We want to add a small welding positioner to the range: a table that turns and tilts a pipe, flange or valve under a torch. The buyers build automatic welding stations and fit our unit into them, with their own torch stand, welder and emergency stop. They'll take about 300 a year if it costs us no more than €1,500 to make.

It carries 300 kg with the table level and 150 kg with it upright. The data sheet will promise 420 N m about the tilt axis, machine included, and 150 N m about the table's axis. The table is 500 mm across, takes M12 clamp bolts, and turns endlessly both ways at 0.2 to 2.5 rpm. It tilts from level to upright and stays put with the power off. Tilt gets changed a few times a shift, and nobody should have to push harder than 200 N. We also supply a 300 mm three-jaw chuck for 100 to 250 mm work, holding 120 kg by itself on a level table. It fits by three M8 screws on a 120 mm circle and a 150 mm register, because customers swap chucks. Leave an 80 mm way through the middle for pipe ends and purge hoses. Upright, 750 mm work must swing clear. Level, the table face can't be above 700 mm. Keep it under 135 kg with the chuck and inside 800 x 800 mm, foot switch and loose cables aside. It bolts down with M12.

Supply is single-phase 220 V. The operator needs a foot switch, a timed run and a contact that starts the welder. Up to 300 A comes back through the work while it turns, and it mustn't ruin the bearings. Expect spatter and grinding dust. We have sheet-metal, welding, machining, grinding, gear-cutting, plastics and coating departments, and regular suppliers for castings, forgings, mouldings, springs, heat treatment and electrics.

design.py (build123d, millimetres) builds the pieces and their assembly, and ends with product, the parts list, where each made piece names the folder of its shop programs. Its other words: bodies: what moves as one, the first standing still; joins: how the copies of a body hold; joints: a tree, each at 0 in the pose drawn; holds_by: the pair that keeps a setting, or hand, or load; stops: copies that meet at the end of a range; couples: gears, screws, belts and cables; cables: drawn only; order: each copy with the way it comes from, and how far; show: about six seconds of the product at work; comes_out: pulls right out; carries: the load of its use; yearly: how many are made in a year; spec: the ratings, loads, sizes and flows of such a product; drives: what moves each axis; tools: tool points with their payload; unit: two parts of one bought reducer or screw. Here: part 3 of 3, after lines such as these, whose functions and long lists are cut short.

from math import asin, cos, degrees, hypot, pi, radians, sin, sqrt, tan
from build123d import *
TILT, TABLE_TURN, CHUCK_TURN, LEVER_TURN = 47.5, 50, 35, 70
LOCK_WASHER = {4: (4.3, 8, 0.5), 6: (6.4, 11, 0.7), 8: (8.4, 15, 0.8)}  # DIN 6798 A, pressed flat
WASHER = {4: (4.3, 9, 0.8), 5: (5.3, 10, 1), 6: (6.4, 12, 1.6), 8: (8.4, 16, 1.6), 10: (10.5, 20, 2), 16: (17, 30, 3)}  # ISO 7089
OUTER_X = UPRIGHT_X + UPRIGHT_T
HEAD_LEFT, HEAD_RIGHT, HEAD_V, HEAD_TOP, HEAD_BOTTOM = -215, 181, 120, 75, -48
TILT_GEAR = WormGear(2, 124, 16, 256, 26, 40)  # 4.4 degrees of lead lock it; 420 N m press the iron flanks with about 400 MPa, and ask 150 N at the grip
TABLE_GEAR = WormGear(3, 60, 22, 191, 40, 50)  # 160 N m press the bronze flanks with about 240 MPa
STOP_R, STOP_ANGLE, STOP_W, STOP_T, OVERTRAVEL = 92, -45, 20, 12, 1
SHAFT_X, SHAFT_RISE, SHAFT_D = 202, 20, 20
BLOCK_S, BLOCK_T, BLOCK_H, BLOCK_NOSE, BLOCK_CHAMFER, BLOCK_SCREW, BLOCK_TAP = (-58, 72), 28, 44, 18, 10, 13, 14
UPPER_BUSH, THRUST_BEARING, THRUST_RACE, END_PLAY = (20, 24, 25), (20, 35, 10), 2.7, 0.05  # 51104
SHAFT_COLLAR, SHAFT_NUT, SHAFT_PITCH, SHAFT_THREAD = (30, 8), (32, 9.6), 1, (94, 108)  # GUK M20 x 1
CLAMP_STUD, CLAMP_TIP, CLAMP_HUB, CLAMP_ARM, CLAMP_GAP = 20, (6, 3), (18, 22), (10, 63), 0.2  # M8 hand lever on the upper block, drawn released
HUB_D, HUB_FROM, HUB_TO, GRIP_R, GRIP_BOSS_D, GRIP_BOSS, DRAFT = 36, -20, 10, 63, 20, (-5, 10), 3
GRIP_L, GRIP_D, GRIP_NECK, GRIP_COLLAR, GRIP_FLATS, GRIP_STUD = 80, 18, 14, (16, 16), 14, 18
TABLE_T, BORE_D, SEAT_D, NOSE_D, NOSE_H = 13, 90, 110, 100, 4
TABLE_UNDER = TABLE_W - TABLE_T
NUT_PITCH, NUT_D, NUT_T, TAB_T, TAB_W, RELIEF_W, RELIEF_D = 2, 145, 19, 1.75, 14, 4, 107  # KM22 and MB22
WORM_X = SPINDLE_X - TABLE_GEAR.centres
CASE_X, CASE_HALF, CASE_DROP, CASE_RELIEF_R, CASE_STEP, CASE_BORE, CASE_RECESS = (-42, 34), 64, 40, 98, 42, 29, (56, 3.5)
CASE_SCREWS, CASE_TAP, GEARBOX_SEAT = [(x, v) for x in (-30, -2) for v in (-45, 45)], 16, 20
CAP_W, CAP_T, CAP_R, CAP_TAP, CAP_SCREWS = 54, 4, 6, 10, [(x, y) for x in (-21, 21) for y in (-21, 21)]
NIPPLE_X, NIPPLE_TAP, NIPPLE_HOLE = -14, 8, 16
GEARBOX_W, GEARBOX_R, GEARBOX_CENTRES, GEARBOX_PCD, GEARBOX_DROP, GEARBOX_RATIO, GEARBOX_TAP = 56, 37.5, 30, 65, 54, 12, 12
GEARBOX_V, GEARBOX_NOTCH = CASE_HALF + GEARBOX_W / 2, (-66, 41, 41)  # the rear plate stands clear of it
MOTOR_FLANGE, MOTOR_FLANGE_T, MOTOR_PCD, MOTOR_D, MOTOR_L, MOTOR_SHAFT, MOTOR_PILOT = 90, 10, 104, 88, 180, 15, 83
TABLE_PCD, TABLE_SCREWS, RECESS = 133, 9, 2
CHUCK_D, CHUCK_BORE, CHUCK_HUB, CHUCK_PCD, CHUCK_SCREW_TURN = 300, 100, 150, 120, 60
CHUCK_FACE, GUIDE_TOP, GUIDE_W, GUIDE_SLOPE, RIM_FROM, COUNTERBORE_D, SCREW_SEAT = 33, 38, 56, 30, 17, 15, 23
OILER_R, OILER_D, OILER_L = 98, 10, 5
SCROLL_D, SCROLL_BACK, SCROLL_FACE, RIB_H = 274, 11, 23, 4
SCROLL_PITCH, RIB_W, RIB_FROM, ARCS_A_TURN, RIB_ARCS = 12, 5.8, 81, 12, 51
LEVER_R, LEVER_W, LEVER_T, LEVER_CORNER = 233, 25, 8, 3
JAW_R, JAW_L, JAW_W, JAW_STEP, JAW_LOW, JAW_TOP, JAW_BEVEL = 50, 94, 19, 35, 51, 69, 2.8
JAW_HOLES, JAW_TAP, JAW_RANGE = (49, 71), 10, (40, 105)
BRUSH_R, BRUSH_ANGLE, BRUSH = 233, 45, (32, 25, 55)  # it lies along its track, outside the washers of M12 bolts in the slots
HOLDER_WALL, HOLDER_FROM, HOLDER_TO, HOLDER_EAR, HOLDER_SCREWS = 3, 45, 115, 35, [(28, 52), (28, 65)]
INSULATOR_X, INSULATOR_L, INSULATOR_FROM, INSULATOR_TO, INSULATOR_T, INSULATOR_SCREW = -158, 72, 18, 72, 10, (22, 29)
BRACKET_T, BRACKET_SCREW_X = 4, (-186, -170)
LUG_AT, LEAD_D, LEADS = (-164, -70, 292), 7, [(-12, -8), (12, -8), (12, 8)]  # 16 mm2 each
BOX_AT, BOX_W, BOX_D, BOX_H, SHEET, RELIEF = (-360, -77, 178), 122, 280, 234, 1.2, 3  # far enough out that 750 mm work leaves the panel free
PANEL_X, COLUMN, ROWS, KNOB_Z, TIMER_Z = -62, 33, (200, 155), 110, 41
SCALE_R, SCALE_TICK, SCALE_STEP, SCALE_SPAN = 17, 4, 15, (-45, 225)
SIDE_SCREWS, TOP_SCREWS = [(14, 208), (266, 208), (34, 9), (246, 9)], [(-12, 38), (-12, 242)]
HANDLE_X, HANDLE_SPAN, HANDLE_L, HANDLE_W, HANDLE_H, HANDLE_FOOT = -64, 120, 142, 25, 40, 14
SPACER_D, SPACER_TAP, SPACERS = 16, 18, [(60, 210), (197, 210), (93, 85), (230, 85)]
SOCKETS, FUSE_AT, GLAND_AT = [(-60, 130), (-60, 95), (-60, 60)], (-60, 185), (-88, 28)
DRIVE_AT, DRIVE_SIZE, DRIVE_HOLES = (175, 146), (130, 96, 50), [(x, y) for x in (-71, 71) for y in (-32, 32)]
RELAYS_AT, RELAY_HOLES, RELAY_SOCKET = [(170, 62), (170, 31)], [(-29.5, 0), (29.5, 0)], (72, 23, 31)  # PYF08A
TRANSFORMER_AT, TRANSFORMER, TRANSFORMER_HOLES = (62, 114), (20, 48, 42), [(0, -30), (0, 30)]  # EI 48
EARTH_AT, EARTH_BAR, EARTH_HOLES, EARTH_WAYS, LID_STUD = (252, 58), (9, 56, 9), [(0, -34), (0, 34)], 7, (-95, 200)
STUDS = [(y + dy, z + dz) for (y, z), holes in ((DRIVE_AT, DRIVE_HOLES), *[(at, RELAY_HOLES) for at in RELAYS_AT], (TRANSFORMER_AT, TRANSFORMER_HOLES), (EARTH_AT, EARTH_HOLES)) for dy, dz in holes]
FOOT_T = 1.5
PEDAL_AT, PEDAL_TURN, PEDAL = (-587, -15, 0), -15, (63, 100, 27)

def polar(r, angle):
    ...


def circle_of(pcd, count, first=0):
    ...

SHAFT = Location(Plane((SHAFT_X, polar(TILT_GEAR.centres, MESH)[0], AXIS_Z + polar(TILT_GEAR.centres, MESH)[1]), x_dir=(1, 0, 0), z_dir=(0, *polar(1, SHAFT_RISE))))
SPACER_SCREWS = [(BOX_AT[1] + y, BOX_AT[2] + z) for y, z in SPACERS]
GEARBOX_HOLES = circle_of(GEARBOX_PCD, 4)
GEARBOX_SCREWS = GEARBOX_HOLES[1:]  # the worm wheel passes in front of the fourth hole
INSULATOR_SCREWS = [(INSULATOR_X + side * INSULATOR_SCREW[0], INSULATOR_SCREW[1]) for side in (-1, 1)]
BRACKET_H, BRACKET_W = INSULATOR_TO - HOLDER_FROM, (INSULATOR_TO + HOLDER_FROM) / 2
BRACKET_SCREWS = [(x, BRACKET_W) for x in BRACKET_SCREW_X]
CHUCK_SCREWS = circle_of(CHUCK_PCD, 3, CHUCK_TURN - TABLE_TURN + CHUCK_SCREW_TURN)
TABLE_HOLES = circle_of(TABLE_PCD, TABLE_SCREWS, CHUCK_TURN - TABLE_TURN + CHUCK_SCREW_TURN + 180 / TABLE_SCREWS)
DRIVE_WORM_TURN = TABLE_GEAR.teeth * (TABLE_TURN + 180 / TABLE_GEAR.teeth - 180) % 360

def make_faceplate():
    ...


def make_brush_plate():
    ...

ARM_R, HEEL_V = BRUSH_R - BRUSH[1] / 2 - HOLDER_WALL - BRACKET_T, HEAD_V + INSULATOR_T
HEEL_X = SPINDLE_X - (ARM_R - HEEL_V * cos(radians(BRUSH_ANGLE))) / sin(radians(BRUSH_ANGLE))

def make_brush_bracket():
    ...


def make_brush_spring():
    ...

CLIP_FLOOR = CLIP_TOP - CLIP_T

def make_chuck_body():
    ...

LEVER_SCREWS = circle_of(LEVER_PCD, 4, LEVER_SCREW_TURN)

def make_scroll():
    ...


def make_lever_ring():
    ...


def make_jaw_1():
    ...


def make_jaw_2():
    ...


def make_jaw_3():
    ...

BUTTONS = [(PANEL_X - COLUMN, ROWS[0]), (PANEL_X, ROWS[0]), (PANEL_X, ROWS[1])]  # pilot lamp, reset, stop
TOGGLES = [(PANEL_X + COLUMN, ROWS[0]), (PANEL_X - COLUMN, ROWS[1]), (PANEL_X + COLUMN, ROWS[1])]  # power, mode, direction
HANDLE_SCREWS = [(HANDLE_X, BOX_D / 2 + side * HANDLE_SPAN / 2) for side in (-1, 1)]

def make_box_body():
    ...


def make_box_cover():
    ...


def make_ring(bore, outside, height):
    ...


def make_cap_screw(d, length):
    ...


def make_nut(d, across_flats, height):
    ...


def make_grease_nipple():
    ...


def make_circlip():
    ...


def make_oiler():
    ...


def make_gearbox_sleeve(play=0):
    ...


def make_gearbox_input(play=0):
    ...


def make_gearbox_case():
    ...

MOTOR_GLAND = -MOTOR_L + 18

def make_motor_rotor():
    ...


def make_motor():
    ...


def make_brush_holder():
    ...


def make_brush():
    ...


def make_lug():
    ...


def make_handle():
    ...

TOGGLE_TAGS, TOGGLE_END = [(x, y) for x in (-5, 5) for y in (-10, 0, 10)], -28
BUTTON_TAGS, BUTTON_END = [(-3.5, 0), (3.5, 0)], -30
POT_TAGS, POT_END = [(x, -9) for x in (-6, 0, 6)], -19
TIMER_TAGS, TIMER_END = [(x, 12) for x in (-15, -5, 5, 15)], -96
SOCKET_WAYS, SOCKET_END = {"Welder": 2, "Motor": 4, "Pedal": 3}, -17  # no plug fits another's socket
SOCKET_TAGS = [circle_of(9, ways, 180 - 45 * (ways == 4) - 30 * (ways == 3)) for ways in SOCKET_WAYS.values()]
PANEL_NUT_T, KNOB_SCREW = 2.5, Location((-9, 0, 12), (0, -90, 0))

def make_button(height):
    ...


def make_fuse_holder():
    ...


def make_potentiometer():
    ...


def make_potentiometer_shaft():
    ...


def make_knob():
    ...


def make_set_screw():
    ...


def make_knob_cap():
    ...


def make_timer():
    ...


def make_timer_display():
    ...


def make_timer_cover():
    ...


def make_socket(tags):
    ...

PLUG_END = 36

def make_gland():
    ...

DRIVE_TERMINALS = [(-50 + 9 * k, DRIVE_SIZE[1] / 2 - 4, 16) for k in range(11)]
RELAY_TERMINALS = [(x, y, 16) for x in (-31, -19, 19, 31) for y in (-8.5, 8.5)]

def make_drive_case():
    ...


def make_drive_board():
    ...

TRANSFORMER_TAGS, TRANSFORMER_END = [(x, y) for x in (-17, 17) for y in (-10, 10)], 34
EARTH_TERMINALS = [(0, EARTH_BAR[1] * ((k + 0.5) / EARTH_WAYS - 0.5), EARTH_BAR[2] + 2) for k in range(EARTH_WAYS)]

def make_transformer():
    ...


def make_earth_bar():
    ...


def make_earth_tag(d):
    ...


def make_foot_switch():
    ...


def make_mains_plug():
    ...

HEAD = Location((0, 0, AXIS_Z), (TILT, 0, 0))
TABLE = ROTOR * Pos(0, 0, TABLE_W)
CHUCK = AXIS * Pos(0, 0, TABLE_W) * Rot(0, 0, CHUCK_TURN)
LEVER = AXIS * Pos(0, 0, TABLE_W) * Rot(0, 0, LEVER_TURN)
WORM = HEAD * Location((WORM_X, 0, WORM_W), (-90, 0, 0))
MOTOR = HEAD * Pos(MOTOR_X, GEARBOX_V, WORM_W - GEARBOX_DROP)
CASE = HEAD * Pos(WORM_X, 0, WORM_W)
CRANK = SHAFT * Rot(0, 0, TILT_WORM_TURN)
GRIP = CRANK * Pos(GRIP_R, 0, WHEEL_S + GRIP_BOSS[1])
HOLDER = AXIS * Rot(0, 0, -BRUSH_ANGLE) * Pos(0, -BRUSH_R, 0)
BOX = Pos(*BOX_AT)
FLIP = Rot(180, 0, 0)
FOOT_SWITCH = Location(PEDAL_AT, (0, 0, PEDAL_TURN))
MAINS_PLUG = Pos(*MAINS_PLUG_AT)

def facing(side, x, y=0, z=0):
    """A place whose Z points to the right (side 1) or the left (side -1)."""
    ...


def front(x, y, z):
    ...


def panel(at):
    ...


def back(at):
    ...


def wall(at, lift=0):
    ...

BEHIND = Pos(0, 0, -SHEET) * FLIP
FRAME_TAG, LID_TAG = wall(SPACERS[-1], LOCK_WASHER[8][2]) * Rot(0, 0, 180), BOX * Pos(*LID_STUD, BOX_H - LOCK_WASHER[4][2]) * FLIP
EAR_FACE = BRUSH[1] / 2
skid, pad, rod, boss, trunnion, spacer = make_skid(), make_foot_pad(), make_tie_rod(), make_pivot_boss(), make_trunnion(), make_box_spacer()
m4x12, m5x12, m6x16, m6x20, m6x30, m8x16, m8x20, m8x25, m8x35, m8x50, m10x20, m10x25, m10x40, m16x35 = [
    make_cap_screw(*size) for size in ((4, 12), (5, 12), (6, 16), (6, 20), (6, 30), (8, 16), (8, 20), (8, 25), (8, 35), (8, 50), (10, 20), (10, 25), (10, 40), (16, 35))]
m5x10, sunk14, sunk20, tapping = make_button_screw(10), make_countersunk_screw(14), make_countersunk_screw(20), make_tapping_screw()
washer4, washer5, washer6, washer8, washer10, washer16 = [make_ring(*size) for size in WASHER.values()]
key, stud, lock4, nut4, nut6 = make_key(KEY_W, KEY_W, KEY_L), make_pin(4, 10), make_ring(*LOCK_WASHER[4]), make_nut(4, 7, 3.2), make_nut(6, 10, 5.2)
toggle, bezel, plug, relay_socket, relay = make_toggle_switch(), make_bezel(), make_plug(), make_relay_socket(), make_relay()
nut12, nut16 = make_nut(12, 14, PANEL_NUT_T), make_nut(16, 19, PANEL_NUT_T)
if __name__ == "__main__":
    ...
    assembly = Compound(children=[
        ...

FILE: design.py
        *[CASE * front(x, -CASE_HALF - CAP_T, w) * m5x12 for x, w in CAP_SCREWS],  # Cap screw
        CASE * Pos(NIPPLE_X, 0, -CASE_DROP) * FLIP * make_grease_nipple(),  # Grease nipple-1
        *[HEAD * Pos(WORM_X + x, v, HEAD_TOP) * washer8 for x, v in CASE_SCREWS],  # Worm housing washer
        *[HEAD * Pos(WORM_X + x, v, HEAD_TOP + WASHER[8][2]) * m8x25 for x, v in CASE_SCREWS],  # Worm housing screw
        CASE * Pos(0, GEARBOX_V, 0) * make_gearbox_case(),  # Gearbox case-1
        WORM * Rot(0, 0, DRIVE_WORM_TURN) * Pos(0, 0, GEARBOX_V) * make_gearbox_sleeve(),  # Gearbox output-1
        MOTOR * make_gearbox_input(),  # Gearbox input-1
        *[CASE * front(x, CASE_HALF - GEARBOX_SEAT, w) * m6x30 for x, w in GEARBOX_SCREWS],  # Gearbox screw
        MOTOR * make_motor(),  # Motor-1
        MOTOR * make_motor_rotor(),  # Motor rotor-1
        *[MOTOR * Pos(x, v, -MOTOR_FLANGE_T) * FLIP * m6x20 for x, v in circle_of(MOTOR_PCD, 4, 45)],  # Motor screw
        HEAD * front(0, -HEAD_V, 0) * make_brush_plate(),  # Brush plate-1
        *[HEAD * front(x, -HEAD_V - INSULATOR_T, w) * washer6 for x, w in INSULATOR_SCREWS],  # Brush plate washer
        *[HEAD * front(x, -HEAD_V - INSULATOR_T - WASHER[6][2], w) * m6x20 for x, w in INSULATOR_SCREWS],  # Brush plate screw
        HEAD * front(HEEL_X, -HEEL_V, BRACKET_W) * make_brush_bracket(),  # Brush bracket-1
        *[HEAD * front(x, -HEEL_V - BRACKET_T, w) * washer5 for x, w in BRACKET_SCREWS],  # Bracket washer
        *[HEAD * front(x, -HEEL_V - BRACKET_T - WASHER[5][2], w) * m5x12 for x, w in BRACKET_SCREWS],  # Bracket screw
        HOLDER * Pos(0, 0, HOLDER_FROM) * make_brush_holder(),  # Brush holder-1
        *[HOLDER * front(x, EAR_FACE, w) * washer4 for x, w in HOLDER_SCREWS],  # Holder washer
        *[HOLDER * front(x, EAR_FACE - WASHER[4][2], w) * m4x12 for x, w in HOLDER_SCREWS],  # Holder screw
        HOLDER * Pos(0, 0, HOLDER_FROM + HOLDER_WALL) * make_brush_spring(),  # Brush spring-1
        HOLDER * Pos(0, 0, TABLE_UNDER) * make_brush(),  # Return brush-1
        Pos(*LUG_AT) * make_lug(),  # Return lug-1
        TABLE * make_faceplate(),  # Faceplate-1
        *[TABLE * Pos(x, y, -RECESS) * sunk20 for x, y in TABLE_HOLES],  # Faceplate screw
        CHUCK * make_chuck_body(),  # Chuck body-1
        *[TABLE * Pos(x, y, SCREW_SEAT) * m8x35 for x, y in CHUCK_SCREWS],  # Chuck screw
        CHUCK * Pos(*polar(OILER_R, CHUCK_SCREW_TURN), CHUCK_FACE) * make_oiler(),  # Oiler-1
        CHUCK * Pos(0, 0, CLIP_FLOOR) * make_circlip(),  # Circlip-1
        LEVER * make_scroll(),  # Scroll-1
        LEVER * Pos(0, 0, SCROLL_BACK) * FLIP * make_lever_ring(),  # Lever ring-1
        *[LEVER * Pos(x, y, SCROLL_BACK - LEVER_T) * FLIP * sunk14 for x, y in LEVER_SCREWS],  # Lever screw
        CHUCK * Pos(JAW_R, 0, 0) * make_jaw_1(),  # Jaw 1-1
        CHUCK * Rot(0, 0, 120) * Pos(JAW_R, 0, 0) * make_jaw_2(),  # Jaw 2-1
        CHUCK * Rot(0, 0, 240) * Pos(JAW_R, 0, 0) * make_jaw_3(),  # Jaw 3-1
        *[facing(-1, -OUTER_X, y, z) * spacer for y, z in SPACER_SCREWS],  # Box spacer
        BOX * make_box_body(),  # Box body-1
        wall(SPACERS[-1]) * make_ring(*LOCK_WASHER[8]),  # Frame earth washer-1

        FRAME_TAG * make_earth_tag(8),  # Frame earth tag-1
        *[place * m8x16 for place in (*map(wall, SPACERS[:-1]), FRAME_TAG * Pos(0, 0, FOOT_T))],  # Box screw
        BOX * make_box_cover(),  # Box cover-1
        *[BOX * facing(-1, -BOX_W - SHEET, y, z) * tapping for y, z in SIDE_SCREWS],  # Lid screw
        *[BOX * Pos(x, y, BOX_H + SHEET) * tapping for x, y in TOP_SCREWS],  # Lid screw
        BOX * Pos(HANDLE_X, BOX_D / 2, BOX_H + SHEET) * make_handle(),  # Handle-1
        *[BOX * Pos(x, y, BOX_H + SHEET + HANDLE_FOOT) * make_cap_screw(6, 25) for x, y in HANDLE_SCREWS],  # Handle screw
        *[BOX * Pos(x, y, BOX_H) * FLIP * nut6 for x, y in HANDLE_SCREWS],  # Handle nut
        BOX * Pos(*LID_STUD, BOX_H + SHEET) * FLIP * stud,  # Lid earth stud-1
        LID_TAG * make_earth_tag(4),  # Lid earth tag-1
        *[place * lock4 for place in (*[wall(at, FOOT_T) for at in STUDS[-2:]], LID_TAG * FLIP, LID_TAG * Pos(0, 0, FOOT_T))],  # Earth washer
        LID_TAG * Pos(0, 0, FOOT_T + LOCK_WASHER[4][2]) * nut4,  # Lid earth nut-1
        panel(TOGGLES[0]) * toggle,  # Power switch-1
        panel(TOGGLES[1]) * Rot(0, 0, 180) * toggle,  # Mode switch-1
        panel(TOGGLES[2]) * toggle,  # Direction switch-1
        panel(BUTTONS[0]) * bezel,  # Pilot lamp-1
        panel(BUTTONS[0]) * Pos(0, 0, 2) * make_button(6),  # Lamp lens-1
        panel(BUTTONS[1]) * bezel,  # Reset switch-1
        panel(BUTTONS[1]) * Pos(0, 0, 2) * make_button(10),  # Reset button-1
        panel(BUTTONS[2]) * bezel,  # Stop switch-1
        panel(BUTTONS[2]) * Pos(0, 0, 2) * make_button(10),  # Stop button-1
        back(FUSE_AT) * make_fuse_holder(),  # Fuse holder-1
        *[panel(at) * nut12 for at in TOGGLES],  # Panel nut
        *[place * BEHIND * nut12 for place in (*map(panel, BUTTONS), back(FUSE_AT))],  # Panel nut
        panel((PANEL_X, KNOB_Z)) * make_potentiometer(),  # Speed potentiometer-1
        panel((PANEL_X, KNOB_Z)) * make_potentiometer_shaft(),  # Potentiometer shaft-1
        panel((PANEL_X, KNOB_Z)) * make_nut(8, 11, PANEL_NUT_T),  # Potentiometer nut-1
        panel((PANEL_X, KNOB_Z)) * make_knob(),  # Speed knob-1
        panel((PANEL_X, KNOB_Z)) * Pos(0, 0, 19) * make_knob_cap(),  # Knob cap-1
        panel((PANEL_X, KNOB_Z)) * KNOB_SCREW * make_set_screw(),  # Knob screw-1
        panel((PANEL_X, TIMER_Z)) * make_timer(),  # Timer-1
        panel((PANEL_X, TIMER_Z)) * Pos(0, 12, 12) * make_timer_display(),  # Timer display-1
        panel((PANEL_X, TIMER_Z)) * make_timer_cover(),  # Timer cover-1
        back(SOCKETS[0]) * make_socket(SOCKET_TAGS[0]),  # Welder socket-1
        back(SOCKETS[1]) * make_socket(SOCKET_TAGS[1]),  # Motor socket-1
        back(SOCKETS[2]) * make_socket(SOCKET_TAGS[2]),  # Pedal socket-1
        *[back(at) * BEHIND * nut16 for at in SOCKETS],  # Socket nut
        back(SOCKETS[0]) * plug,  # Welder plug-1
        back(SOCKETS[1]) * plug,  # Motor plug-1
        back(SOCKETS[2]) * plug,  # Pedal plug-1
        back(GLAND_AT) * make_gland(),  # Cord gland-1
        back(GLAND_AT) * BEHIND * make_nut(16, 19, 4),  # Gland nut-1
        *[wall(at, -SHEET) * stud for at in STUDS],  # Stud
        *[wall(at, FOOT_T + LOCK_WASHER[4][2] * (at in STUDS[-2:])) * nut4 for at in STUDS],  # Stud nut
        wall(DRIVE_AT) * make_drive_case(),  # Speed drive-1
        wall(DRIVE_AT) * make_drive_board(),  # Speed drive board-1
        *[wall(at) * relay_socket for at in RELAYS_AT],  # Relay socket
        *[wall(at, RELAY_SOCKET[2]) * relay for at in RELAYS_AT],  # Relay
        wall(TRANSFORMER_AT) * make_transformer(),  # Control transformer-1
        wall(EARTH_AT) * make_earth_bar(),  # Earth bar-1
        FOOT_SWITCH * make_foot_switch(),  # Foot switch-1
        MAINS_PLUG * make_mains_plug(),  # Mains plug-1
    ])


def spot(place, *point):
    return [round(v, 3) for v in (place * Pos(*point)).position]


def way(place, *direction):
    return [round(v, 5) for v in (place * Pos(*direction)).position - place.position]


def copies(name, *numbers):
    return [f"{name}-{k}" for k in (range(1, numbers[0] + 1) if len(numbers) == 1 else range(numbers[0], numbers[1] + 1))]


def thread(male, d, pitch, start, end):
    return {"male": male, "d": d, "pitch": pitch, "from": list(start), "to": list(end)}


def made(name, material, finish, **more):
    return {name: {"folder": name.lower().replace(" ", "_"), "material": material, "finish": finish, **more}}


def bought(name, finish, material, grams, *threads, **more):
    return {"bought": name, "finish": finish, "material": material, "grams": grams, **({"threads": list(threads)} if threads else {}), **more}


def screw(name):
    return {"bought": name, "finish": "blackened steel"}


def wire(finish, d, *points):
    return {"d": d, "finish": finish, "through": [list(p) for p in points]}


def tag(place, at, end):
    """A wire's end on a tag behind a panel part."""
    return spot(place, *at, end), way(place, 0, 0, -1)


def core(colour, start, end, *via):
    """One wire in the box from terminal to terminal, by way of points in the box."""
    points = [start[0], *[spot(BOX, *p) for p in via], end[0]]
    ways = [start[1], *[[b - a for a, b in zip(p, q)] for p, q in zip(points, points[2:])], [-v for v in end[1]]]
    return wire(f"{colour} plastic", 2, *[("frame", p, [round(v, 4) for v in Vector(w).normalized()]) for p, w in zip(points, ways)])


def lead(d, *points):
    """A free cable through (body, point, direction); a direction that is left out follows its neighbours."""
    ways = [p[2] if len(p) > 2 else Vector(points[k + 1][1]) - Vector(points[k - 1][1]) for k, p in enumerate(points)]
    return wire("black rubber", d, *[(p[0], list(p[1]), [round(v, 4) for v in Vector(w).normalized()]) for p, w in zip(points, ways)])


def hang(*points):
    return [("frame", p) for p in points]


def put(names, direction, travel):
    return {"put": [names] if isinstance(names, str) else names, "from": list(direction), "travel": travel}


def group(name, first, *steps):
    return {"group": name, "steps": [{"put": [first] if isinstance(first, str) else first}, *steps]}


STEEL, PLATE, SHEET_STEEL, CASE_STEEL = "steel C45", "mild steel S235", "steel DC01", "case-hardening steel 16MnCr5"
BLUE, BLACK, OXIDE = "#2b97e0 paint", "black paint", "blackened steel"
LEFT, RIGHT, FORE, AFT, ABOVE, BELOW = (-1, 0, 0), (1, 0, 0), (0, -1, 0), (0, 1, 0), (0, 0, 1), (0, 0, -1)
W_UP, W_DOWN, V_REAR, V_FRONT = way(HEAD, 0, 0, 1), way(HEAD, 0, 0, -1), way(HEAD, 0, 1, 0), way(HEAD, 0, -1, 0)
S_UP, S_DOWN, BRUSH_OUT = way(SHAFT, 0, 0, 1), way(SHAFT, 0, 0, -1), way(HOLDER, 0, -1, 0)
JAW_WAYS = [way(CHUCK, *polar(1, 120 * k), 0) for k in range(3)]
MOTOR_NAME, GEARBOX_NAME = "permanent-magnet DC motor 220 V 220 W 1800 rpm, 90 mm flange, with suppression capacitor", "right-angle worm gearbox size 030, 12:1, for a 90 mm motor, 14 mm hollow shaft, with end cap"
DRIVE_NAME = "four-quadrant DC motor speed drive 220 V in, 0 to 220 V 4 A out, with ramps, current limit, and isolated enable and reverse inputs"
TIMER_NAME, RELAY_NAME, KNOB_NAME = "digital timer DH48S 24 V with socket and clear cover", "two-pole relay MY2 24 V 5 A on its screw-terminal socket", "fluted knob 32 mm with a brass insert for a 6 mm shaft"
LAMP_NAME, RESET_NAME, STOP_NAME = "pilot lamp 220 V 1 W, 12 mm", "momentary push button switch 250 V 3 A, normally open, 12 mm", "latching stop button switch 250 V 3 A, 12 mm"
POT_NAME, GRIP_NAME, THRUST_NAME = "potentiometer 4.7 kilohm 2 W, 6 mm shaft", "revolving machine handle 18 x 80, M8 stud, steel", "thrust ball bearing 51104, 20 x 35 x 10"
PANEL_THREAD, TOGGLE_THREAD = thread(True, 12, 0.75, (0, 0, 0), (0, 0, -10)), thread(True, 12, 0.75, (0, 0, -SHEET), (0, 0, 9))
TILT_RANGE = [-TILT - OVERTRAVEL, 90 - TILT + OVERTRAVEL]
JAW_TRAVEL = [r - JAW_R for r in JAW_RANGE]

POWER, MODE, DIRECTION = [[tag(panel(at), t, TOGGLE_END) for t in TOGGLE_TAGS] for at in TOGGLES]
LAMP, RESET, STOP = [[tag(panel(at), t, BUTTON_END) for t in BUTTON_TAGS] for at in BUTTONS]
FUSE = [tag(back(FUSE_AT), t, BUTTON_END) for t in BUTTON_TAGS]
POT = [tag(panel((PANEL_X, KNOB_Z)), t, POT_END) for t in POT_TAGS]
TIMER = [tag(panel((PANEL_X, TIMER_Z)), t, TIMER_END) for t in TIMER_TAGS]
TO_WELDER, TO_MOTOR, TO_PEDAL = [[tag(back(at), t, SOCKET_END) for t in tags] for at, tags in zip(SOCKETS, SOCKET_TAGS)]
DRIVE_L, DRIVE_N, DRIVE_PE, ARMATURE_PLUS, ARMATURE_MINUS, COMMON, ENABLE, REVERSE, *SET_SPEED = [(spot(wall(DRIVE_AT), *t), ABOVE) for t in DRIVE_TERMINALS]
RUN, CYCLE = [[(spot(wall(at), *t), LEFT) for t in RELAY_TERMINALS] for at in RELAYS_AT]  # coil 0 and 1; open contacts 2 to 6 and 3 to 7
LOW_0, LOW_24, MAINS_N, MAINS_L = [(spot(wall(TRANSFORMER_AT), *t, TRANSFORMER_END + 7), LEFT) for t in TRANSFORMER_TAGS]
EARTH = [(spot(wall(EARTH_AT), *t), LEFT) for t in EARTH_TERMINALS]
FRAME_EARTH, LID_EARTH = [(spot(place, 0, 13, 6), way(place, 0, 0, 1)) for place in (FRAME_TAG, LID_TAG)]
CORD = (spot(back(GLAND_AT), 0, 0, -12), FORE)

product = {
    "name": "Two-axis welding positioner, 300 kg, with three-jaw chuck",
    "yearly": 300,
    "pieces": {
        **made("Skid", PLATE, BLUE), **made("Foot pad", PLATE, BLUE), **made("Left upright", PLATE, BLUE), **made("Right upright", PLATE, BLUE), **made("Stop block", PLATE, BLUE),
        **made("Tie rod", PLATE, OXIDE), **made("Pivot boss", STEEL, OXIDE), **made("Trunnion", STEEL, OXIDE), **made("Pivot cap", PLATE, BLUE), **made("Angle dial", "aluminium 5052-H32", "white paint"),
        **made("Lower tilt block", PLATE, OXIDE), **made("Upper tilt block", PLATE, OXIDE, threads=[thread(False, 8, 1.25, (0, BLOCK_H / 2, 0), (0, UPPER_BUSH[1] / 2, 0))]), **made("Tilt sector", "ductile iron", OXIDE),
        **made("Tilt worm", "alloy steel 42CrMo4", "steel", threads=[thread(True, SHAFT_D, SHAFT_PITCH, (0, 0, SHAFT_THREAD[0]), (0, 0, SHAFT_THREAD[1]))]),
        **made("Handwheel", "aluminium A356", "aluminium", threads=[thread(False, 8, 1.25, (GRIP_R, 0, GRIP_BOSS[1]), (GRIP_R, 0, GRIP_BOSS[0]))]),
        **made("Top plate", PLATE, BLACK), **made("Left end plate", PLATE, BLACK), **made("Right end plate", PLATE, BLACK), **made("Front plate", PLATE, BLACK), **made("Rear plate", PLATE, BLACK),
        **made("Head cover", SHEET_STEEL, BLACK), **made("Bearing housing", "cast iron", OXIDE), **made("Spindle", "ductile iron", OXIDE), **made("Worm wheel", "phosphor bronze", "bronze"),
        **made("Drive worm", "alloy steel 42CrMo4", "steel"), **made("Worm housing", PLATE, OXIDE), **made("Bearing cap", PLATE, OXIDE), **made("Faceplate", PLATE, OXIDE),
        **made("Brush plate", "phenolic laminate", "#a8782c plastic"), **made("Brush bracket", PLATE, "zinc steel"), **made("Brush spring", "stainless steel 304", "stainless steel"),
        **made("Chuck body", "cast iron", "#1f7a58 paint", inside="cast iron"), **made("Scroll", CASE_STEEL, OXIDE), **made("Lever ring", PLATE, OXIDE),
        **made("Jaw 1", CASE_STEEL, OXIDE), **made("Jaw 2", CASE_STEEL, OXIDE), **made("Jaw 3", CASE_STEEL, OXIDE),
        **made("Box body", SHEET_STEEL, BLUE), **made("Box cover", SHEET_STEEL, BLUE), **made("Box spacer", PLATE, BLUE),
        **{name: screw("ISO4762 M5x12") for name in ("Cap screw", "Bracket screw")},
        **{name: screw("ISO4762 M6x16") for name in ("Boss screw", "Handwheel screw")},
        **{name: screw("ISO4762 M6x20") for name in ("Motor screw", "Brush plate screw")},
        **{name: screw("ISO4762 M8x25") for name in ("Housing screw", "Worm housing screw")},
        **{name: screw("ISO4762 M10x20") for name in ("Block screw", "Stop screw")},
        "Holder screw": screw("ISO4762 M4x12"), "Handle screw": screw("ISO4762 M6x25"), "Gearbox screw": screw("ISO4762 M6x30"), "Chuck screw": screw("ISO4762 M8x35"), "Box screw": screw("ISO4762 M8x16"),
        "Left trunnion screw": screw("ISO4762 M8x20"), "Right trunnion screw": screw("ISO4762 M8x50"), "Pivot screw": screw("ISO4762 M10x25"), "Sector screw": screw("ISO4762 M10x40"),
        "Tie rod screw": screw("ISO4762 M16x35"), "Cover screw": screw("ISO7380 M5x10"), "Faceplate screw": screw("ISO10642 M6x20"), "Lever screw": screw("ISO10642 M6x14"), "Lid screw": {"bought": "TAPPING 4.2x9.5"},
        **{f"{use} washer": {"bought": f"ISO7089 M{d}"} for use, d in (("Holder", 4), ("Bracket", 5), ("Brush plate", 6), ("Worm housing", 8), ("Block", 10), ("Pivot", 10), ("Tie rod", 16))},
        **{name: bought(f"serrated lock washer DIN 6798 A {LOCK_WASHER[d][0]}", "zinc steel", "spring steel", grams) for name, d, grams in (("Earth washer", 4, 0.1), ("Handwheel lock washer", 6, 0.4), ("Frame earth washer", 8, 0.8))},
        **{f"{use} spring washer": bought(f"spring lock washer DIN 127 B {d}", OXIDE, "spring steel", grams) for use, d, grams in (("Pivot", 10, 2.5), ("Block", 10, 2.5), ("Tie rod", 16, 9))},
        "Sector dowel": {"bought": "ISO2338 10x55"}, "Handle nut": {"bought": "ISO4032 M6"},
        **{name: {"bought": "STUD M4x10"} for name in ("Stud", "Lid earth stud")}, **{name: {"bought": "ISO4032 M4"} for name in ("Stud nut", "Lid earth nut")},
        "Handwheel washer": bought("washer DIN 440 6.6 x 22 x 2", "zinc steel", "steel", 5),
        "Key": bought("parallel key DIN 6885 A 5 x 5 x 25", "steel", "steel", 5), "Spindle key": bought("parallel key DIN 6885 A 16 x 10 x 32", "steel", "steel", 36),
        "Pivot bush": bought("flanged sintered bronze bush 35 x 41 x 25", "bronze", "sintered bronze", 70),
        "Lower shaft bush": bought("sintered bronze bush 20 x 28 x 25", "bronze", "sintered bronze", 50), "Upper shaft bush": bought("sintered bronze bush 20 x 24 x 25", "bronze", "sintered bronze", 23),
        "Thrust bearing ring": bought(THRUST_NAME, "steel", "bearing steel", 25), "Thrust bearing race": bought(THRUST_NAME, "steel", "bearing steel", 13),
        "Thrust nut": bought("self-locking bearing nut GUK M20 x 1", "zinc steel", "steel", 28, thread(False, SHAFT_D, SHAFT_PITCH, (0, 0, 0), (0, 0, SHAFT_NUT[1]))),
        "Clamp lever": bought("adjustable clamping lever 63 mm, M8 x 20 stud with brass tip", OXIDE, "steel", 85, thread(True, 8, 1.25, (0, 0, 0), (0, 0, CLAMP_TIP[1] - CLAMP_STUD))),
        "Grip": bought(GRIP_NAME, "zinc steel", "steel", 85), "Grip spindle": bought(GRIP_NAME, "zinc steel", "steel", 48, thread(True, 8, 1.25, (0, 0, 0), (0, 0, -GRIP_STUD))),
        "Spindle bearing cup": bought("taper roller bearing 32922, 110 x 150 x 25", "steel", "bearing steel", 400), "Spindle bearing cone": bought("taper roller bearing 32922, 110 x 150 x 25", "steel", "bearing steel", 850),
        **{f"Front worm bearing {ring}": bought("taper roller bearing 30204, 20 x 47 x 15.25", "steel", "bearing steel", grams) for ring, grams in (("cup", 45), ("cone", 80))},
        **{f"Rear worm bearing {ring}": bought("taper roller bearing 30202, 15 x 35 x 11.75", "steel", "bearing steel", grams) for ring, grams in (("cup", 20), ("cone", 33))},
        **{f"{use} shim": bought(f"shim ring {size}, chosen at assembly", "steel", "steel", grams) for use, size, grams in (("Cup", "40 x 47", 11), ("Pivot", "DIN 988 35 x 45", 7), ("Wheel", "DIN 988 110 x 140", 46))},
        "Grease nipple": bought("grease nipple DIN 71412 A M6 x 1", "zinc steel", "steel", 3, thread(True, 6, 1, (0, 0, 0), (0, 0, -5.5))),
        "Shaft seal": bought("radial shaft lip seal 125 x 150 x 12 NBR", "black rubber", "rubber NBR", 90),
        "Locknut": bought("locknut KM22, M110 x 2", "steel", "steel", 970, thread(False, SEAT_D, NUT_PITCH, (0, 0, 0), (0, 0, -NUT_T))), "Tab washer": bought("tab washer MB22", "steel", "steel", 90),
        "Circlip": bought("circlip DIN 471 150 x 4", OXIDE, "spring steel", 130), "Oiler": bought("press-in ball oiler 10 mm", "brass", "brass", 3),
        "Motor": bought(MOTOR_NAME, "#26324a paint", "steel", 2900), "Motor rotor": bought(MOTOR_NAME, "steel", "steel", 1500),
        "Gearbox case": bought(GEARBOX_NAME, "aluminium", "aluminium", 850,
                               *[thread(False, 6, 1, (x, -GEARBOX_W / 2, w), (x, GEARBOX_TAP - GEARBOX_W / 2, w)) for x, w in GEARBOX_HOLES],
                               *[thread(False, 6, 1, (x - GEARBOX_CENTRES, v, -GEARBOX_DROP), (x - GEARBOX_CENTRES, v, MOTOR_FLANGE_T - GEARBOX_DROP)) for x, v in circle_of(MOTOR_PCD, 4, 45)]),
        "Gearbox output": bought(GEARBOX_NAME, "bronze", "bronze", 260), "Gearbox input": bought(GEARBOX_NAME, "steel", "steel", 130),
        "Brush holder": bought("brush holder 25 x 32 with a side flange", "zinc steel", "steel", 220), "Return brush": bought("copper-graphite brush 25 x 32 x 55, 300 A, with three leads", "copper", "copper-graphite", 230),
        "Return lug": bought("ring lug 50 mm2, M10", "zinc steel", "copper", 22), "Handle": bought("plastic bridge handle, 120 mm centres", "black plastic", "PA6", 45),
        **{name: bought(f"toggle switch 250 V 15 A, {poles}, 12 mm", "chrome", "brass", 28, TOGGLE_THREAD) for name, poles in (("Power switch", "double pole"), ("Mode switch", "double-pole change-over"), ("Direction switch", "double-pole change-over"))},
        "Pilot lamp": bought(LAMP_NAME, "black plastic", "PA6", 5, PANEL_THREAD), "Lamp lens": bought(LAMP_NAME, "#d81e28 plastic", "PC", 1),
        "Reset switch": bought(RESET_NAME, "black plastic", "PA6", 5, PANEL_THREAD), "Reset button": bought(RESET_NAME, "#12a050 plastic", "PC", 1),
        "Stop switch": bought(STOP_NAME, "black plastic", "PA6", 5, PANEL_THREAD), "Stop button": bought(STOP_NAME, "#e8323c plastic", "PC", 1),
        "Fuse holder": bought("panel fuse holder with fuse T 3.15 A 250 V", "black plastic", "bakelite", 8, PANEL_THREAD),
        "Panel nut": bought("panel nut M12 x 0.75", "chrome", "brass", 1.2, thread(False, 12, 0.75, (0, 0, 0), (0, 0, PANEL_NUT_T))),
        "Speed potentiometer": bought(POT_NAME, "zinc steel", "steel", 18, thread(True, 8, 0.75, (0, 0, -SHEET), (0, 0, 6))), "Potentiometer shaft": bought(POT_NAME, "zinc steel", "steel", 7),
        "Potentiometer nut": bought("panel nut M8 x 0.75", "chrome", "brass", 1, thread(False, 8, 0.75, (0, 0, 0), (0, 0, PANEL_NUT_T))),
        "Speed knob": bought(KNOB_NAME, "black plastic", "bakelite", 11, thread(False, 4, 0.7, (-3, 0, 12), (-12, 0, 12))), "Knob screw": screw("ISO4026 M4x6"),
        "Knob cap": bought(KNOB_NAME, "aluminium", "aluminium", 1),
        "Timer": bought(TIMER_NAME, "#ddd5b8 plastic", "ABS", 150), "Timer display": bought(TIMER_NAME, "dark grey plastic", "PC", 1), "Timer cover": bought(TIMER_NAME, "clear", "PC", 12),
        **{f"{use} socket": bought(f"keyed panel socket GX16, {ways} female contacts, 250 V 5 A", "chrome", "zinc", 10, thread(True, 16, 1, (0, 0, 0), (0, 0, -10)), thread(True, 16, 1, (0, 0, 2), (0, 0, 8)))
           for use, ways in SOCKET_WAYS.items()},
        "Socket nut": bought("panel nut M16 x 1", "chrome", "brass", 3, thread(False, 16, 1, (0, 0, 0), (0, 0, PANEL_NUT_T))),
        **{f"{use} plug": bought(f"keyed cable plug GX16, {ways} pins, with cable clamp", "chrome", "zinc", 18, thread(False, 16, 1, (0, 0, 2), (0, 0, 8))) for use, ways in SOCKET_WAYS.items()},
        "Cord gland": {"bought": "GLAND M16", "finish": "black plastic"}, "Gland nut": bought("gland nut M16 x 1.5", "black plastic", "PA6", 1, thread(False, 16, 1.5, (0, 0, 0), (0, 0, 4))),
        "Speed drive": bought(DRIVE_NAME, "stainless steel", "steel", 260), "Speed drive board": bought(DRIVE_NAME, "#2f9a4a plastic", "FR4", 190),
        "Relay socket": bought(RELAY_NAME, "black plastic", "PA6", 35), "Relay": bought(RELAY_NAME, "clear", "PC", 35),
        "Control transformer": bought("short-circuit-proof safety transformer 220 V to 24 V 10 VA, EI 48, IEC 61558-2-6", "zinc steel", "steel", 290),
        "Earth bar": bought("earth terminal bar, 7 ways", "brass", "brass", 35),
        **{name: bought(f"earth ring terminal M{d}", "brass", "brass", 1) for name, d in (("Lid earth tag", 4), ("Frame earth tag", 8))},
        "Foot switch": bought("foot switch TFS-1, 250 V 10 A", "black plastic", "steel", 190), "Mains plug": bought("moulded mains plug 250 V 10 A with earth", "black plastic", "PVC", 40),
    },
    # The brush slides in its holder as it wears, and the lug swings on its leads; both count to the head
    # Toggles, buttons, relays, the timer's cover and the pedal's treadle move inside their bought units and count to the frame
    # The clamp lever needs about a quarter turn, and counts to the frame too
    "bodies": {
        "frame": ["Skid-1"],
        "handwheel": ["Tilt worm-1", *copies("Thrust bearing ring", 2), "Thrust nut-1", "Key-1", "Handwheel-1", "Grip spindle-1", "Handwheel washer-1", "Handwheel lock washer-1", "Handwheel screw-1"],
        "grip": ["Grip-1"],
        "head": ["Top plate-1", "Left end plate-1", "Right end plate-1", "Front plate-1", "Rear plate-1", "Head cover-1", *copies("Cover screw", 4), *copies("Trunnion", 2), *copies("Left trunnion screw", 4),
                 *copies("Right trunnion screw", 4), *copies("Pivot shim", 2), "Tilt sector-1", *copies("Sector screw", 2), "Sector dowel-1", *copies("Stop screw", 2), "Pivot cap-1", "Angle dial-1",
                 *copies("Pivot washer", 2), *copies("Pivot spring washer", 2), *copies("Pivot screw", 2), "Bearing housing-1", *copies("Housing screw", 6), *copies("Spindle bearing cup", 2), "Shaft seal-1",
                 "Worm housing-1", "Front worm bearing cup-1", "Rear worm bearing cup-1", "Cup shim-1", "Bearing cap-1", *copies("Cap screw", 4), "Grease nipple-1", *copies("Worm housing washer", 4),
                 *copies("Worm housing screw", 4), "Gearbox case-1", *copies("Gearbox screw", 3), "Motor-1", *copies("Motor screw", 4),
                 "Brush plate-1", *copies("Brush plate washer", 2), *copies("Brush plate screw", 2), "Brush bracket-1", *copies("Bracket washer", 2), *copies("Bracket screw", 2),
                 "Brush holder-1", *copies("Holder washer", 2), *copies("Holder screw", 2), "Brush spring-1", "Return brush-1", "Return lug-1"],
        "table": ["Spindle-1", *copies("Spindle bearing cone", 2), "Wheel shim-1", "Spindle key-1", "Worm wheel-1", "Tab washer-1", "Locknut-1", "Faceplate-1", *copies("Faceplate screw", TABLE_SCREWS),
                  "Chuck body-1", *copies("Chuck screw", 3), "Oiler-1", "Circlip-1"],
        "drive worm": ["Drive worm-1", "Key-2", "Front worm bearing cone-1", "Rear worm bearing cone-1", "Gearbox output-1"],
        "rotor": ["Motor rotor-1", "Gearbox input-1"],
        "scroll": ["Scroll-1", "Lever ring-1", *copies("Lever screw", 4)],
        **{f"jaw {k}": [f"Jaw {k}-1"] for k in (1, 2, 3)},
        "speed knob": ["Potentiometer shaft-1", "Speed knob-1", "Knob cap-1", "Knob screw-1"],
    },
    "joins": [
        # MIG fillet welds of 4 mm throat, drawn without their beads
        *[[f"Foot pad-{k + 1}", f"Skid-{k // 3 + 1}", "weld"] for k in range(6)],
        ["Left upright-1", "Skid-1", "weld"], ["Right upright-1", "Skid-2", "weld"], ["Stop block-1", "Right upright-1", "weld"],
        *[[spacer, "Left upright-1", "weld"] for spacer in copies("Box spacer", 4)],
        *[[plate, "Top plate-1", "weld"] for plate in ("Left end plate-1", "Right end plate-1", "Front plate-1", "Rear plate-1")],
        *[[plate, end, "weld"] for plate in ("Front plate-1", "Rear plate-1") for end in ("Left end plate-1", "Right end plate-1")],
        # Seal, pins, studs and oiler are sold oversize for their holes, and are drawn at the nominal size
        *[[f"Pivot bush-{k}", f"Pivot boss-{k}", "press"] for k in (1, 2)], *[[f"{end} shaft bush-1", f"{end} tilt block-1", "press"] for end in ("Lower", "Upper")],
        *[[f"{ring}-{k}", seat, "press"] for ring, seat in (("Spindle bearing cup", "Bearing housing-1"), ("Spindle bearing cone", "Spindle-1")) for k in (1, 2)],
        *[[f"{end} worm bearing cone-1", "Drive worm-1", "press"] for end in ("Front", "Rear")], ["Rear worm bearing cup-1", "Worm housing-1", "press"],
        *[[stud, "Box body-1", "press"] for stud in copies("Stud", len(STUDS))], ["Lid earth stud-1", "Box cover-1", "press"],
        ["Shaft seal-1", "Bearing housing-1", "press"], ["Sector dowel-1", "Tilt sector-1", "press"], ["Oiler-1", "Chuck body-1", "press"],
        ["Circlip-1", "Chuck body-1", "snap"], ["Timer-1", "Box body-1", "snap"],
        ["Knob cap-1", "Speed knob-1", "glue"], *[[f"Relay-{k}", f"Relay socket-{k}", "press"] for k in (1, 2)],
    ],
    "joints": [
        {"name": "tilt", "type": "hinge", "on": "frame", "moves": "head", "at": spot(HEAD, 0, 0, 0), "axis": RIGHT, "range": TILT_RANGE, "holds_by": ["Tilt worm-1", "Tilt sector-1"]},
        {"name": "handwheel", "type": "hinge", "on": "frame", "moves": "handwheel", "at": spot(SHAFT, 0, 0, 0), "axis": S_UP},
        {"name": "grip", "type": "hinge", "on": "handwheel", "moves": "grip", "at": spot(GRIP, 0, 0, GRIP_L / 2), "axis": S_UP},
        {"name": "rotate", "type": "hinge", "on": "head", "moves": "table", "at": spot(TABLE, 0, 0, 0), "axis": W_UP},
        {"name": "drive worm", "type": "hinge", "on": "head", "moves": "drive worm", "at": spot(WORM, 0, 0, 0), "axis": V_REAR},
        {"name": "rotor", "type": "hinge", "on": "head", "moves": "rotor", "at": spot(MOTOR, 0, 0, 0), "axis": W_UP},
        # The scroll has no stops: it turns until the jaws meet the work or run out. The range is the working one
        # As drawn the jaws grip 80 to 210 mm outside and 150 to 280 inside; turned end for end, 198 to 280 outside.
        # They hold 120 kg level; tilted, work that hangs out by over 40 N m (40 kg at 100 mm) is bolted through the slots or rests on a steady.
        {"name": "scroll", "type": "hinge", "on": "table", "moves": "scroll", "at": spot(TABLE, 0, 0, SCROLL_FACE), "axis": W_UP, "range": [-360 * r / SCROLL_PITCH for r in JAW_TRAVEL[::-1]]},
        *[{"name": f"jaw {k + 1}", "type": "slide", "on": "table", "moves": f"jaw {k + 1}", "at": spot(CHUCK, *polar(JAW_R + JAW_L / 2, 120 * k), CHUCK_FACE), "axis": JAW_WAYS[k], "range": JAW_TRAVEL, "comes_out": True} for k in range(3)],
        {"name": "speed knob", "type": "hinge", "on": "frame", "moves": "speed knob", "at": spot(panel((PANEL_X, KNOB_Z)), 0, 0, 0), "axis": AFT, "range": [a - 90 for a in SCALE_SPAN]},
    ],
    "stops": [{"joint": "tilt", "at": at, "between": [f"Stop screw-{k + 1}", "Stop block-1"]} for k, at in enumerate(TILT_RANGE)],
    "couples": [
        {"follows": "handwheel", "drive": "tilt", "ratio": -TILT_GEAR.teeth, "between": ["Tilt worm-1", "Tilt sector-1"]},
        {"follows": "drive worm", "drive": "rotate", "ratio": TABLE_GEAR.teeth, "between": ["Drive worm-1", "Worm wheel-1"]},
        {"follows": "rotor", "drive": "drive worm", "ratio": GEARBOX_RATIO, "between": ["Gearbox input-1", "Gearbox output-1"], "unit": True},
        *[{"follows": f"jaw {k}", "drive": "scroll", "ratio": -SCROLL_PITCH / 360, "between": [f"Jaw {k}-1", "Scroll-1"]} for k in (1, 2, 3)],
    ],
    # The motor's lasting 1.17 N m (1.3 A), through 12:1 at 80% and 60:1 at 42%, gives 280 N m at 2.5 rpm.
    # From rest the gears give 60% and 33%, and the drive's limit of 2 A (1.8 N m) then gives 255 N m.
    # 150 kg at 100 mm off centre asks 147 N m, and about 160 with friction and a half-second start.
    "drives": [{"joint": "rotate", "by": ["Motor-1", "Motor rotor-1"], "rated": 160, "peak": 280, "speed": 15, "brake": False}],
    "tools": [{"on": "Faceplate-1", "at": spot(TABLE, 0, 0, 0), "payload_kg": 300}],  # 300 kg level, 150 kg upright, 120 kg in the chuck alone
    "carries": [{"on": ["Faceplate-1"], "newtons": 2940}],
    # Mains, 220 V 1.5 A from the cord: fuse T 3.15 A, two-pole power switch, lamp, then the stop button, which cuts speed drive and transformer.
    # Armature, 0 to 220 V DC, limited to 2 A: from the speed drive straight to the motor socket and the motor cable.
    # Speed drive inputs, isolated: the run relay enables it, the potentiometer sets the speed, and the direction switch has it ramp down and reverse.
    # Control, 24 V 0.3 A from the transformer, one side earthed. Foot: the pedal holds the run relay alone, so work is indexed without an arc.
    # Auto: the green button feeds the timer, whose timed-opening contact pulls in the cycle relay and, over the mode switch, the run relay.
    # The cycle relay holds itself across the button and closes the welder's socket. The timer, the stop, the mode switch or a loss of mains
    # drops it, and only the green button starts again. The welder's plug is supplied without a lead.
    # Earth: cord, frame, lid, speed drive, motor, foot switch and the 24 V return each have a way of their own on the earth bar.
    # Welding return, 300 A: faceplate, brush, three leads of 16 mm2 that hang free from it, lug; the brush plate insulates it from the head.
    "cables": [
        core("red", CORD, FUSE[0], (-95, 235, 70), (-90, 225, 160)),
        core("red", FUSE[1], POWER[4], (-70, 150, 212)),
        core("red", POWER[3], STOP[1], (-40, 55, 175)),
        core("red", POWER[3], LAMP[1], (-60, 58, 198)),
        core("red", STOP[0], DRIVE_L, (-70, 100, 190), (-40, 205, 222)),
        core("red", STOP[0], MAINS_L, (-66, 50, 145)),
        core("blue", CORD, POWER[1], (-85, 232, 75), (-76, 205, 190), (-66, 110, 216)),
        core("blue", POWER[0], DRIVE_N, (-36, 110, 212), (-30, 200, 218)),
        core("blue", POWER[0], LAMP[0], (-66, 64, 192)),
        core("blue", POWER[0], MAINS_N, (-52, 56, 170), (-68, 48, 120)),
        core("green", CORD, EARTH[0], (-60, 250, 32)),
        core("green", EARTH[1], LID_EARTH, (-45, 240, 43), (-104, 215, 50), (-110, 130, 110), (-108, 130, 180), (-98, 175, 205)),
        core("green", EARTH[2], CYCLE[0], (-38, 228, 38)),
        core("green", EARTH[3], TO_PEDAL[2], (-44, 244, 58)),
        core("green", EARTH[4], FRAME_EARTH, (-26, 240, 68)),
        core("green", EARTH[5], TO_MOTOR[2], (-35, 248, 76), (-54, 243, 86)),
        core("green", EARTH[6], DRIVE_PE, (-30, 252, 100), (-34, 252, 190), (-28, 226, 214)),
        core("white", LOW_0, TIMER[0], (-64, 90, 96), (-78, 116, 70)),
        core("white", TIMER[0], CYCLE[0], (-80, 135, 48), (-76, 192, 22)),
        core("white", CYCLE[0], RUN[0], (-42, 204, 37)),
        core("black", LOW_24, MODE[4], (-72, 74, 132), (-96, 58, 150)),
        core("black", MODE[3], TO_PEDAL[0], (-92, 150, 100)),
        core("black", TO_PEDAL[1], RUN[1], (-52, 225, 63)),
        core("black", MODE[5], RESET[0], (-82, 56, 180)),
        core("black", RESET[0], CYCLE[2], (-78, 90, 170), (-84, 170, 70), (-74, 190, 24)),
        core("black", RESET[1], TIMER[1], (-66, 100, 160), (-68, 125, 85)),
        core("black", TIMER[1], TIMER[2], (-61, 112, 55)),
        core("black", TIMER[2], CYCLE[6], (-54, 122, 38)),
        core("black", TIMER[3], CYCLE[1], (-62, 124, 50), (-80, 170, 44), (-62, 202, 41)),
        core("black", TIMER[3], MODE[2], (-52, 118, 70), (-100, 85, 135)),
        core("black", MODE[1], RUN[1], (-102, 90, 140), (-82, 175, 84), (-52, 202, 72)),
        core("black", CYCLE[3], TO_WELDER[0], (-62, 194, 44), (-82, 215, 100)),
        core("black", CYCLE[7], TO_WELDER[1], (-62, 138, 40), (-90, 190, 80)),
        core("red", ARMATURE_PLUS, TO_MOTOR[0], (-36, 202, 214), (-62, 215, 180), (-64, 232, 110)),
        core("black", ARMATURE_MINUS, TO_MOTOR[1], (-38, 194, 216), (-68, 210, 180), (-70, 232, 106)),
        core("yellow", COMMON, RUN[2], (-34, 181, 216), (-62, 184, 195), (-64, 191, 90), (-44, 191, 56)),
        core("yellow", ENABLE, RUN[6], (-34, 170, 216), (-62, 162, 195), (-64, 142, 95), (-46, 138, 56)),
        core("yellow", COMMON, DIRECTION[1], (-26, 165, 222), (-32, 90, 205), (-34, 62, 165)),
        core("yellow", REVERSE, DIRECTION[2], (-24, 148, 218), (-28, 88, 208), (-32, 60, 174)),
        *[core("yellow", POT[k], SET_SPEED[k], (-70 + 5 * k, 50, 112), (-66 + 4 * k, 90, 170), (-42 + 4 * k, 116, 210), (-24, 146 - 8 * k, 214)) for k in range(3)],
        lead(6, ("frame", CORD[0], AFT), ("frame", spot(back(GLAND_AT), 0, 0, 30), AFT), *hang((-457, 262, 160), (-477, 190, 110), (-484, 120, 66), (-470, 104, 45), (-453, 105, 40), (-438, 114, 49), (-435, 150, 62),
             (-430, 240, 30), (-405, 350, 5)), ("frame", spot(MAINS_PLUG, 0, -30, 9), AFT)),
        lead(5, ("frame", spot(back(SOCKETS[2]), 0, 0, PLUG_END), AFT), *hang((-423, 275, 205), (-445, 215, 120), (-466, 155, 55), (-464, 138, 32), (-477, 135, 28), (-487, 142, 52), (-497, 185, 85),
             (-525, 190, 62), (-539, 150, 42), (-550, 85, 31)), ("frame", spot(FOOT_SWITCH, 0, PEDAL[1] / 2 - 3, 14), way(FOOT_SWITCH, 0, -1, 0))),
        lead(6, ("frame", spot(back(SOCKETS[1]), 0, 0, PLUG_END), AFT), *hang((-435, 295, 230), (-485, 240, 110), (-497, 172, 45), (-473, 160, 17), (-451, 165, 7), (-420, 215, 12), (-305, 330, 75),
             (-215, 375, 200), (-140, 320, 400)), ("head", spot(MOTOR, 0, MOTOR_D / 2 + 14, MOTOR_GLAND), V_FRONT)),
        *[lead(LEAD_D, *[("head", spot(HOLDER, x, v, w), W_DOWN) for w in (TABLE_UNDER - BRUSH[2], HOLDER_FROM - HOLDER_WALL)],
               ("head", (LUG_AT[0] + x / 4, LUG_AT[1] + v / 2.5, LUG_AT[2] + 22), BELOW)) for x, v in LEADS],
    ],

    # Gears and bearings are greased as they go in, the drive worm afterwards through its nipple; the grip's stud, the trunnion screws and the countersunk screws take medium thread lock.
    # The head is faced and bored as one weldment. The locknut is set for a light preload and locked by a tab.
    # The tilt worm's bushes are pressed into their blocks on the bench, over a mandrel that leaves their bores at H7.
    # The upper bush is then drilled through the clamp lever's thread, and deburred.
    # The worm's bearings are shimmed to 0.03 of end play on the bench, and the thrust nut is set to 0.05.
    # The worm housing in its slots and the tilt blocks in their holes are pushed into mesh, and screwed fast at the least backlash that turns freely.
    "order": [
        group("left side", "Skid-1", put(copies("Foot pad", 3), BELOW, 10), put("Left upright-1", ABOVE, 20), put(copies("Box spacer", 4), LEFT, 20),
              put("Pivot boss-1", LEFT, 30), put("Pivot bush-1", RIGHT, 40), put(copies("Boss screw", 4), RIGHT, 25)),
        group("right side", "Skid-2", put(copies("Foot pad", 4, 6), BELOW, 10), put("Right upright-1", ABOVE, 20), put("Stop block-1", LEFT, 20), put("Pivot boss-2", RIGHT, 30), put("Pivot bush-2", LEFT, 40),
              put(copies("Boss screw", 5, 8), LEFT, 25)),
        group("worm", "Drive worm-1", put("Front worm bearing cone-1", V_FRONT, 25), put("Rear worm bearing cone-1", V_REAR, 85), put("Key-2", way(WORM * Rot(0, 0, DRIVE_WORM_TURN), 1, 0, 0), 10)),
        group("worm drive", "Worm housing-1", put("Rear worm bearing cup-1", V_FRONT, 130), put("@worm", V_FRONT, 195), put("Front worm bearing cup-1", V_FRONT, 20), put("Cup shim-1", V_FRONT, 10),
              put("Bearing cap-1", V_FRONT, 10), put(copies("Cap screw", 4), V_FRONT, 20), put("Grease nipple-1", W_DOWN, 15),
              put(["Gearbox case-1", "Gearbox output-1", "Gearbox input-1"], V_REAR, 70), put(copies("Gearbox screw", 3), V_FRONT, 150), put(["Motor-1", "Motor rotor-1"], W_DOWN, 35), put(copies("Motor screw", 4), W_DOWN, 25)),
        group("head", "Top plate-1", put("Left end plate-1", LEFT, 20), put("Right end plate-1", RIGHT, 20), put("Front plate-1", V_FRONT, 20), put("Rear plate-1", V_REAR, 20),
              put("Trunnion-1", LEFT, 60), put(copies("Left trunnion screw", 4), LEFT, 35), put("Tilt sector-1", RIGHT, 20), put("Trunnion-2", RIGHT, 60), put("Sector dowel-1", RIGHT, 60),
              put(copies("Right trunnion screw", 4) + copies("Sector screw", 2), RIGHT, 65), put(copies("Stop screw", 2), RIGHT, 25), put("Pivot shim-1", LEFT, 35), put("Pivot shim-2", RIGHT, 35),
              put("Bearing housing-1", W_UP, 70), put(copies("Housing screw", 6), W_UP, 30), put(["Spindle bearing cup-1", "Spindle bearing cone-1"], W_UP, 50), put("Shaft seal-1", W_UP, 20),
              put("Spindle-1", W_UP, 180), put(["Spindle bearing cup-2", "Spindle bearing cone-2"], W_DOWN, 100), put("Wheel shim-1", W_DOWN, 70), put("Spindle key-1", W_DOWN, 70), put("Worm wheel-1", W_DOWN, 70),
              put("Tab washer-1", W_DOWN, 40), put("Locknut-1", W_DOWN, 40),
              {"put": ["@worm drive"], "path": [[-9, 0, 0], [120 * v for v in W_DOWN]]}, put(copies("Worm housing washer", 4), W_UP, 10), put(copies("Worm housing screw", 4), W_UP, 30),
              put("Head cover-1", W_DOWN, 230), put(copies("Cover screw", 4), W_DOWN, 15),
              put("Brush plate-1", V_FRONT, 15), put(copies("Brush plate washer", 2), V_FRONT, 10), put(copies("Brush plate screw", 2), V_FRONT, 20),
              put("Brush bracket-1", V_FRONT, 15), put(copies("Bracket washer", 2), V_FRONT, 10), put(copies("Bracket screw", 2), V_FRONT, 15),
              put("Brush holder-1", BRUSH_OUT, 15), put(copies("Holder washer", 2), BRUSH_OUT, 10), put(copies("Holder screw", 2), BRUSH_OUT, 15),
              put("Brush spring-1", W_UP, 80), put("Return brush-1", W_UP, 50), put("Return lug-1", BELOW, 20)),
        group("upper block", "Upper tilt block-1", put("Upper shaft bush-1", S_UP, 35)),
        group("lower block", "Lower tilt block-1", put("Lower shaft bush-1", S_DOWN, 35)),
        group("tilt drive", "Tilt worm-1", put(["Thrust bearing ring-1", "Thrust bearing race-1"], S_UP, 215), put("@upper block", S_UP, 205),
              put(["Thrust bearing ring-2", "Thrust bearing race-2"], S_UP, 180), put("Thrust nut-1", S_UP, 170), put("@lower block", S_DOWN, 40),
              put("Key-1", way(CRANK, 1, 0, 0), 10)),
        group("chuck", "Chuck body-1", put("Oiler-1", W_UP, 15), *[put(f"Jaw {k + 1}-1", JAW_WAYS[k], 110) for k in range(3)], put("Scroll-1", W_DOWN, 40), put("Circlip-1", W_DOWN, 20),
              put("Lever ring-1", W_DOWN, 20), put(copies("Lever screw", 4), W_DOWN, 20)),
        group("box", "Box body-1", put(copies("Stud", len(STUDS)), RIGHT, 15), put(["Speed drive-1", "Speed drive board-1"], LEFT, 130),
              *[put([f"Relay socket-{k}", f"Relay-{k}"], LEFT, 60) for k in (1, 2)], put(["Control transformer-1", "Earth bar-1"], LEFT, 60), put(copies("Earth washer", 2), LEFT, 20),
              put(copies("Stud nut", len(STUDS)), LEFT, 130),
              put(["Power switch-1", "Mode switch-1", "Direction switch-1"], AFT, 35), put(["Speed potentiometer-1", "Potentiometer shaft-1"], AFT, 35),
              put(copies("Panel nut", 3) + ["Potentiometer nut-1"], FORE, 35),
              put(["Pilot lamp-1", "Lamp lens-1"], FORE, 40), put(["Reset switch-1", "Reset button-1"], FORE, 40), put(["Stop switch-1", "Stop button-1"], FORE, 40), put(copies("Panel nut", 4, 6), AFT, 35),
              put(["Speed knob-1", "Knob cap-1"], FORE, 25), put("Knob screw-1", LEFT, 15), put(["Timer-1", "Timer display-1", "Timer cover-1"], FORE, 105),
              put([*[f"{use} socket-1" for use in SOCKET_WAYS], "Fuse holder-1", "Cord gland-1"], AFT, 40), put([*copies("Socket nut", 3), "Panel nut-7", "Gland nut-1"], FORE, 32)),
        group("lid", "Box cover-1", put("Lid earth stud-1", ABOVE, 15), put("Handle-1", ABOVE, 20), put(copies("Handle screw", 2), ABOVE, 60), put(copies("Handle nut", 2), BELOW, 15),
              *[put(name, BELOW, 15) for name in ("Earth washer-3", "Lid earth tag-1", "Earth washer-4", "Lid earth nut-1")]),
        {"put": ["@left side"]}, put(copies("Tie rod", 2), RIGHT, 20), put(copies("Tie rod washer", 2), LEFT, 10), put(copies("Tie rod spring washer", 2), LEFT, 10), put(copies("Tie rod screw", 2), LEFT, 45),
        put("@head", RIGHT, 50), put("@right side", RIGHT, 50), put(copies("Tie rod washer", 3, 4), RIGHT, 10), put(copies("Tie rod spring washer", 3, 4), RIGHT, 10), put(copies("Tie rod screw", 3, 4), RIGHT, 45),
        *[put(name, LEFT, 30) for name in ("Pivot cap-1", "Pivot washer-1", "Pivot spring washer-1", "Pivot screw-1")],
        *[put(name, RIGHT, 30) for name in ("Angle dial-1", "Pivot washer-2", "Pivot spring washer-2", "Pivot screw-2")],
        put("@tilt drive", way(SHAFT, 0, 1, 0), 60), put(copies("Block washer", 4), RIGHT, 10), put(copies("Block spring washer", 4), RIGHT, 10), put(copies("Block screw", 4), RIGHT, 25),
        put("Clamp lever-1", way(SHAFT, 0, 1, 0), 30),
        put("Handwheel-1", S_UP, 40), put("Handwheel washer-1", S_UP, 10), put("Handwheel lock washer-1", S_UP, 10), put("Handwheel screw-1", S_UP, 20), put(["Grip spindle-1", "Grip-1"], S_UP, 25),
        put("Faceplate-1", W_UP, 30), put(copies("Faceplate screw", TABLE_SCREWS), W_UP, 25), put("@chuck", W_UP, 30), put(copies("Chuck screw", 3), W_UP, 50),
        put("@box", LEFT, 30), put("Frame earth washer-1", LEFT, 20), put("Frame earth tag-1", LEFT, 20), put(copies("Box screw", 4), LEFT, 50),
        {"put": ["@lid"], "path": [[0, 0, 15], [-140, 0, 0]]}, put(copies("Lid screw", 4), LEFT, 15), put(copies("Lid screw", 5, 6), ABOVE, 15),
        put([f"{use} plug-1" for use in SOCKET_WAYS], AFT, 20), put(["Foot switch-1", "Mains plug-1"], ABOVE, 20),
    ],
    "show": [
        {"move": {"scroll": -600}, "seconds": 1},
        {"move": {"scroll": 0, "tilt": -TILT, "speed knob": 90}, "seconds": 1.5},
        {"move": {"rotate": 120}, "seconds": 1.5, "steady": True},
        {"move": {"tilt": 90 - TILT, "rotate": 240}, "seconds": 2},
        {"move": {"tilt": 0, "rotate": 360}, "seconds": 1.5},
    ],
    "spec": {
        "grams": 122400,  # 110.6 kg of machine and 11.8 kg of chuck
        "volts": 220, "watts": 300,
        "loads": [{"joint": "tilt", "newton_metres": 420}, {"joint": "rotate", "newton_metres": 150}],
        "mates": [["Chuck body-1", "PCD 120"]],
    },
}
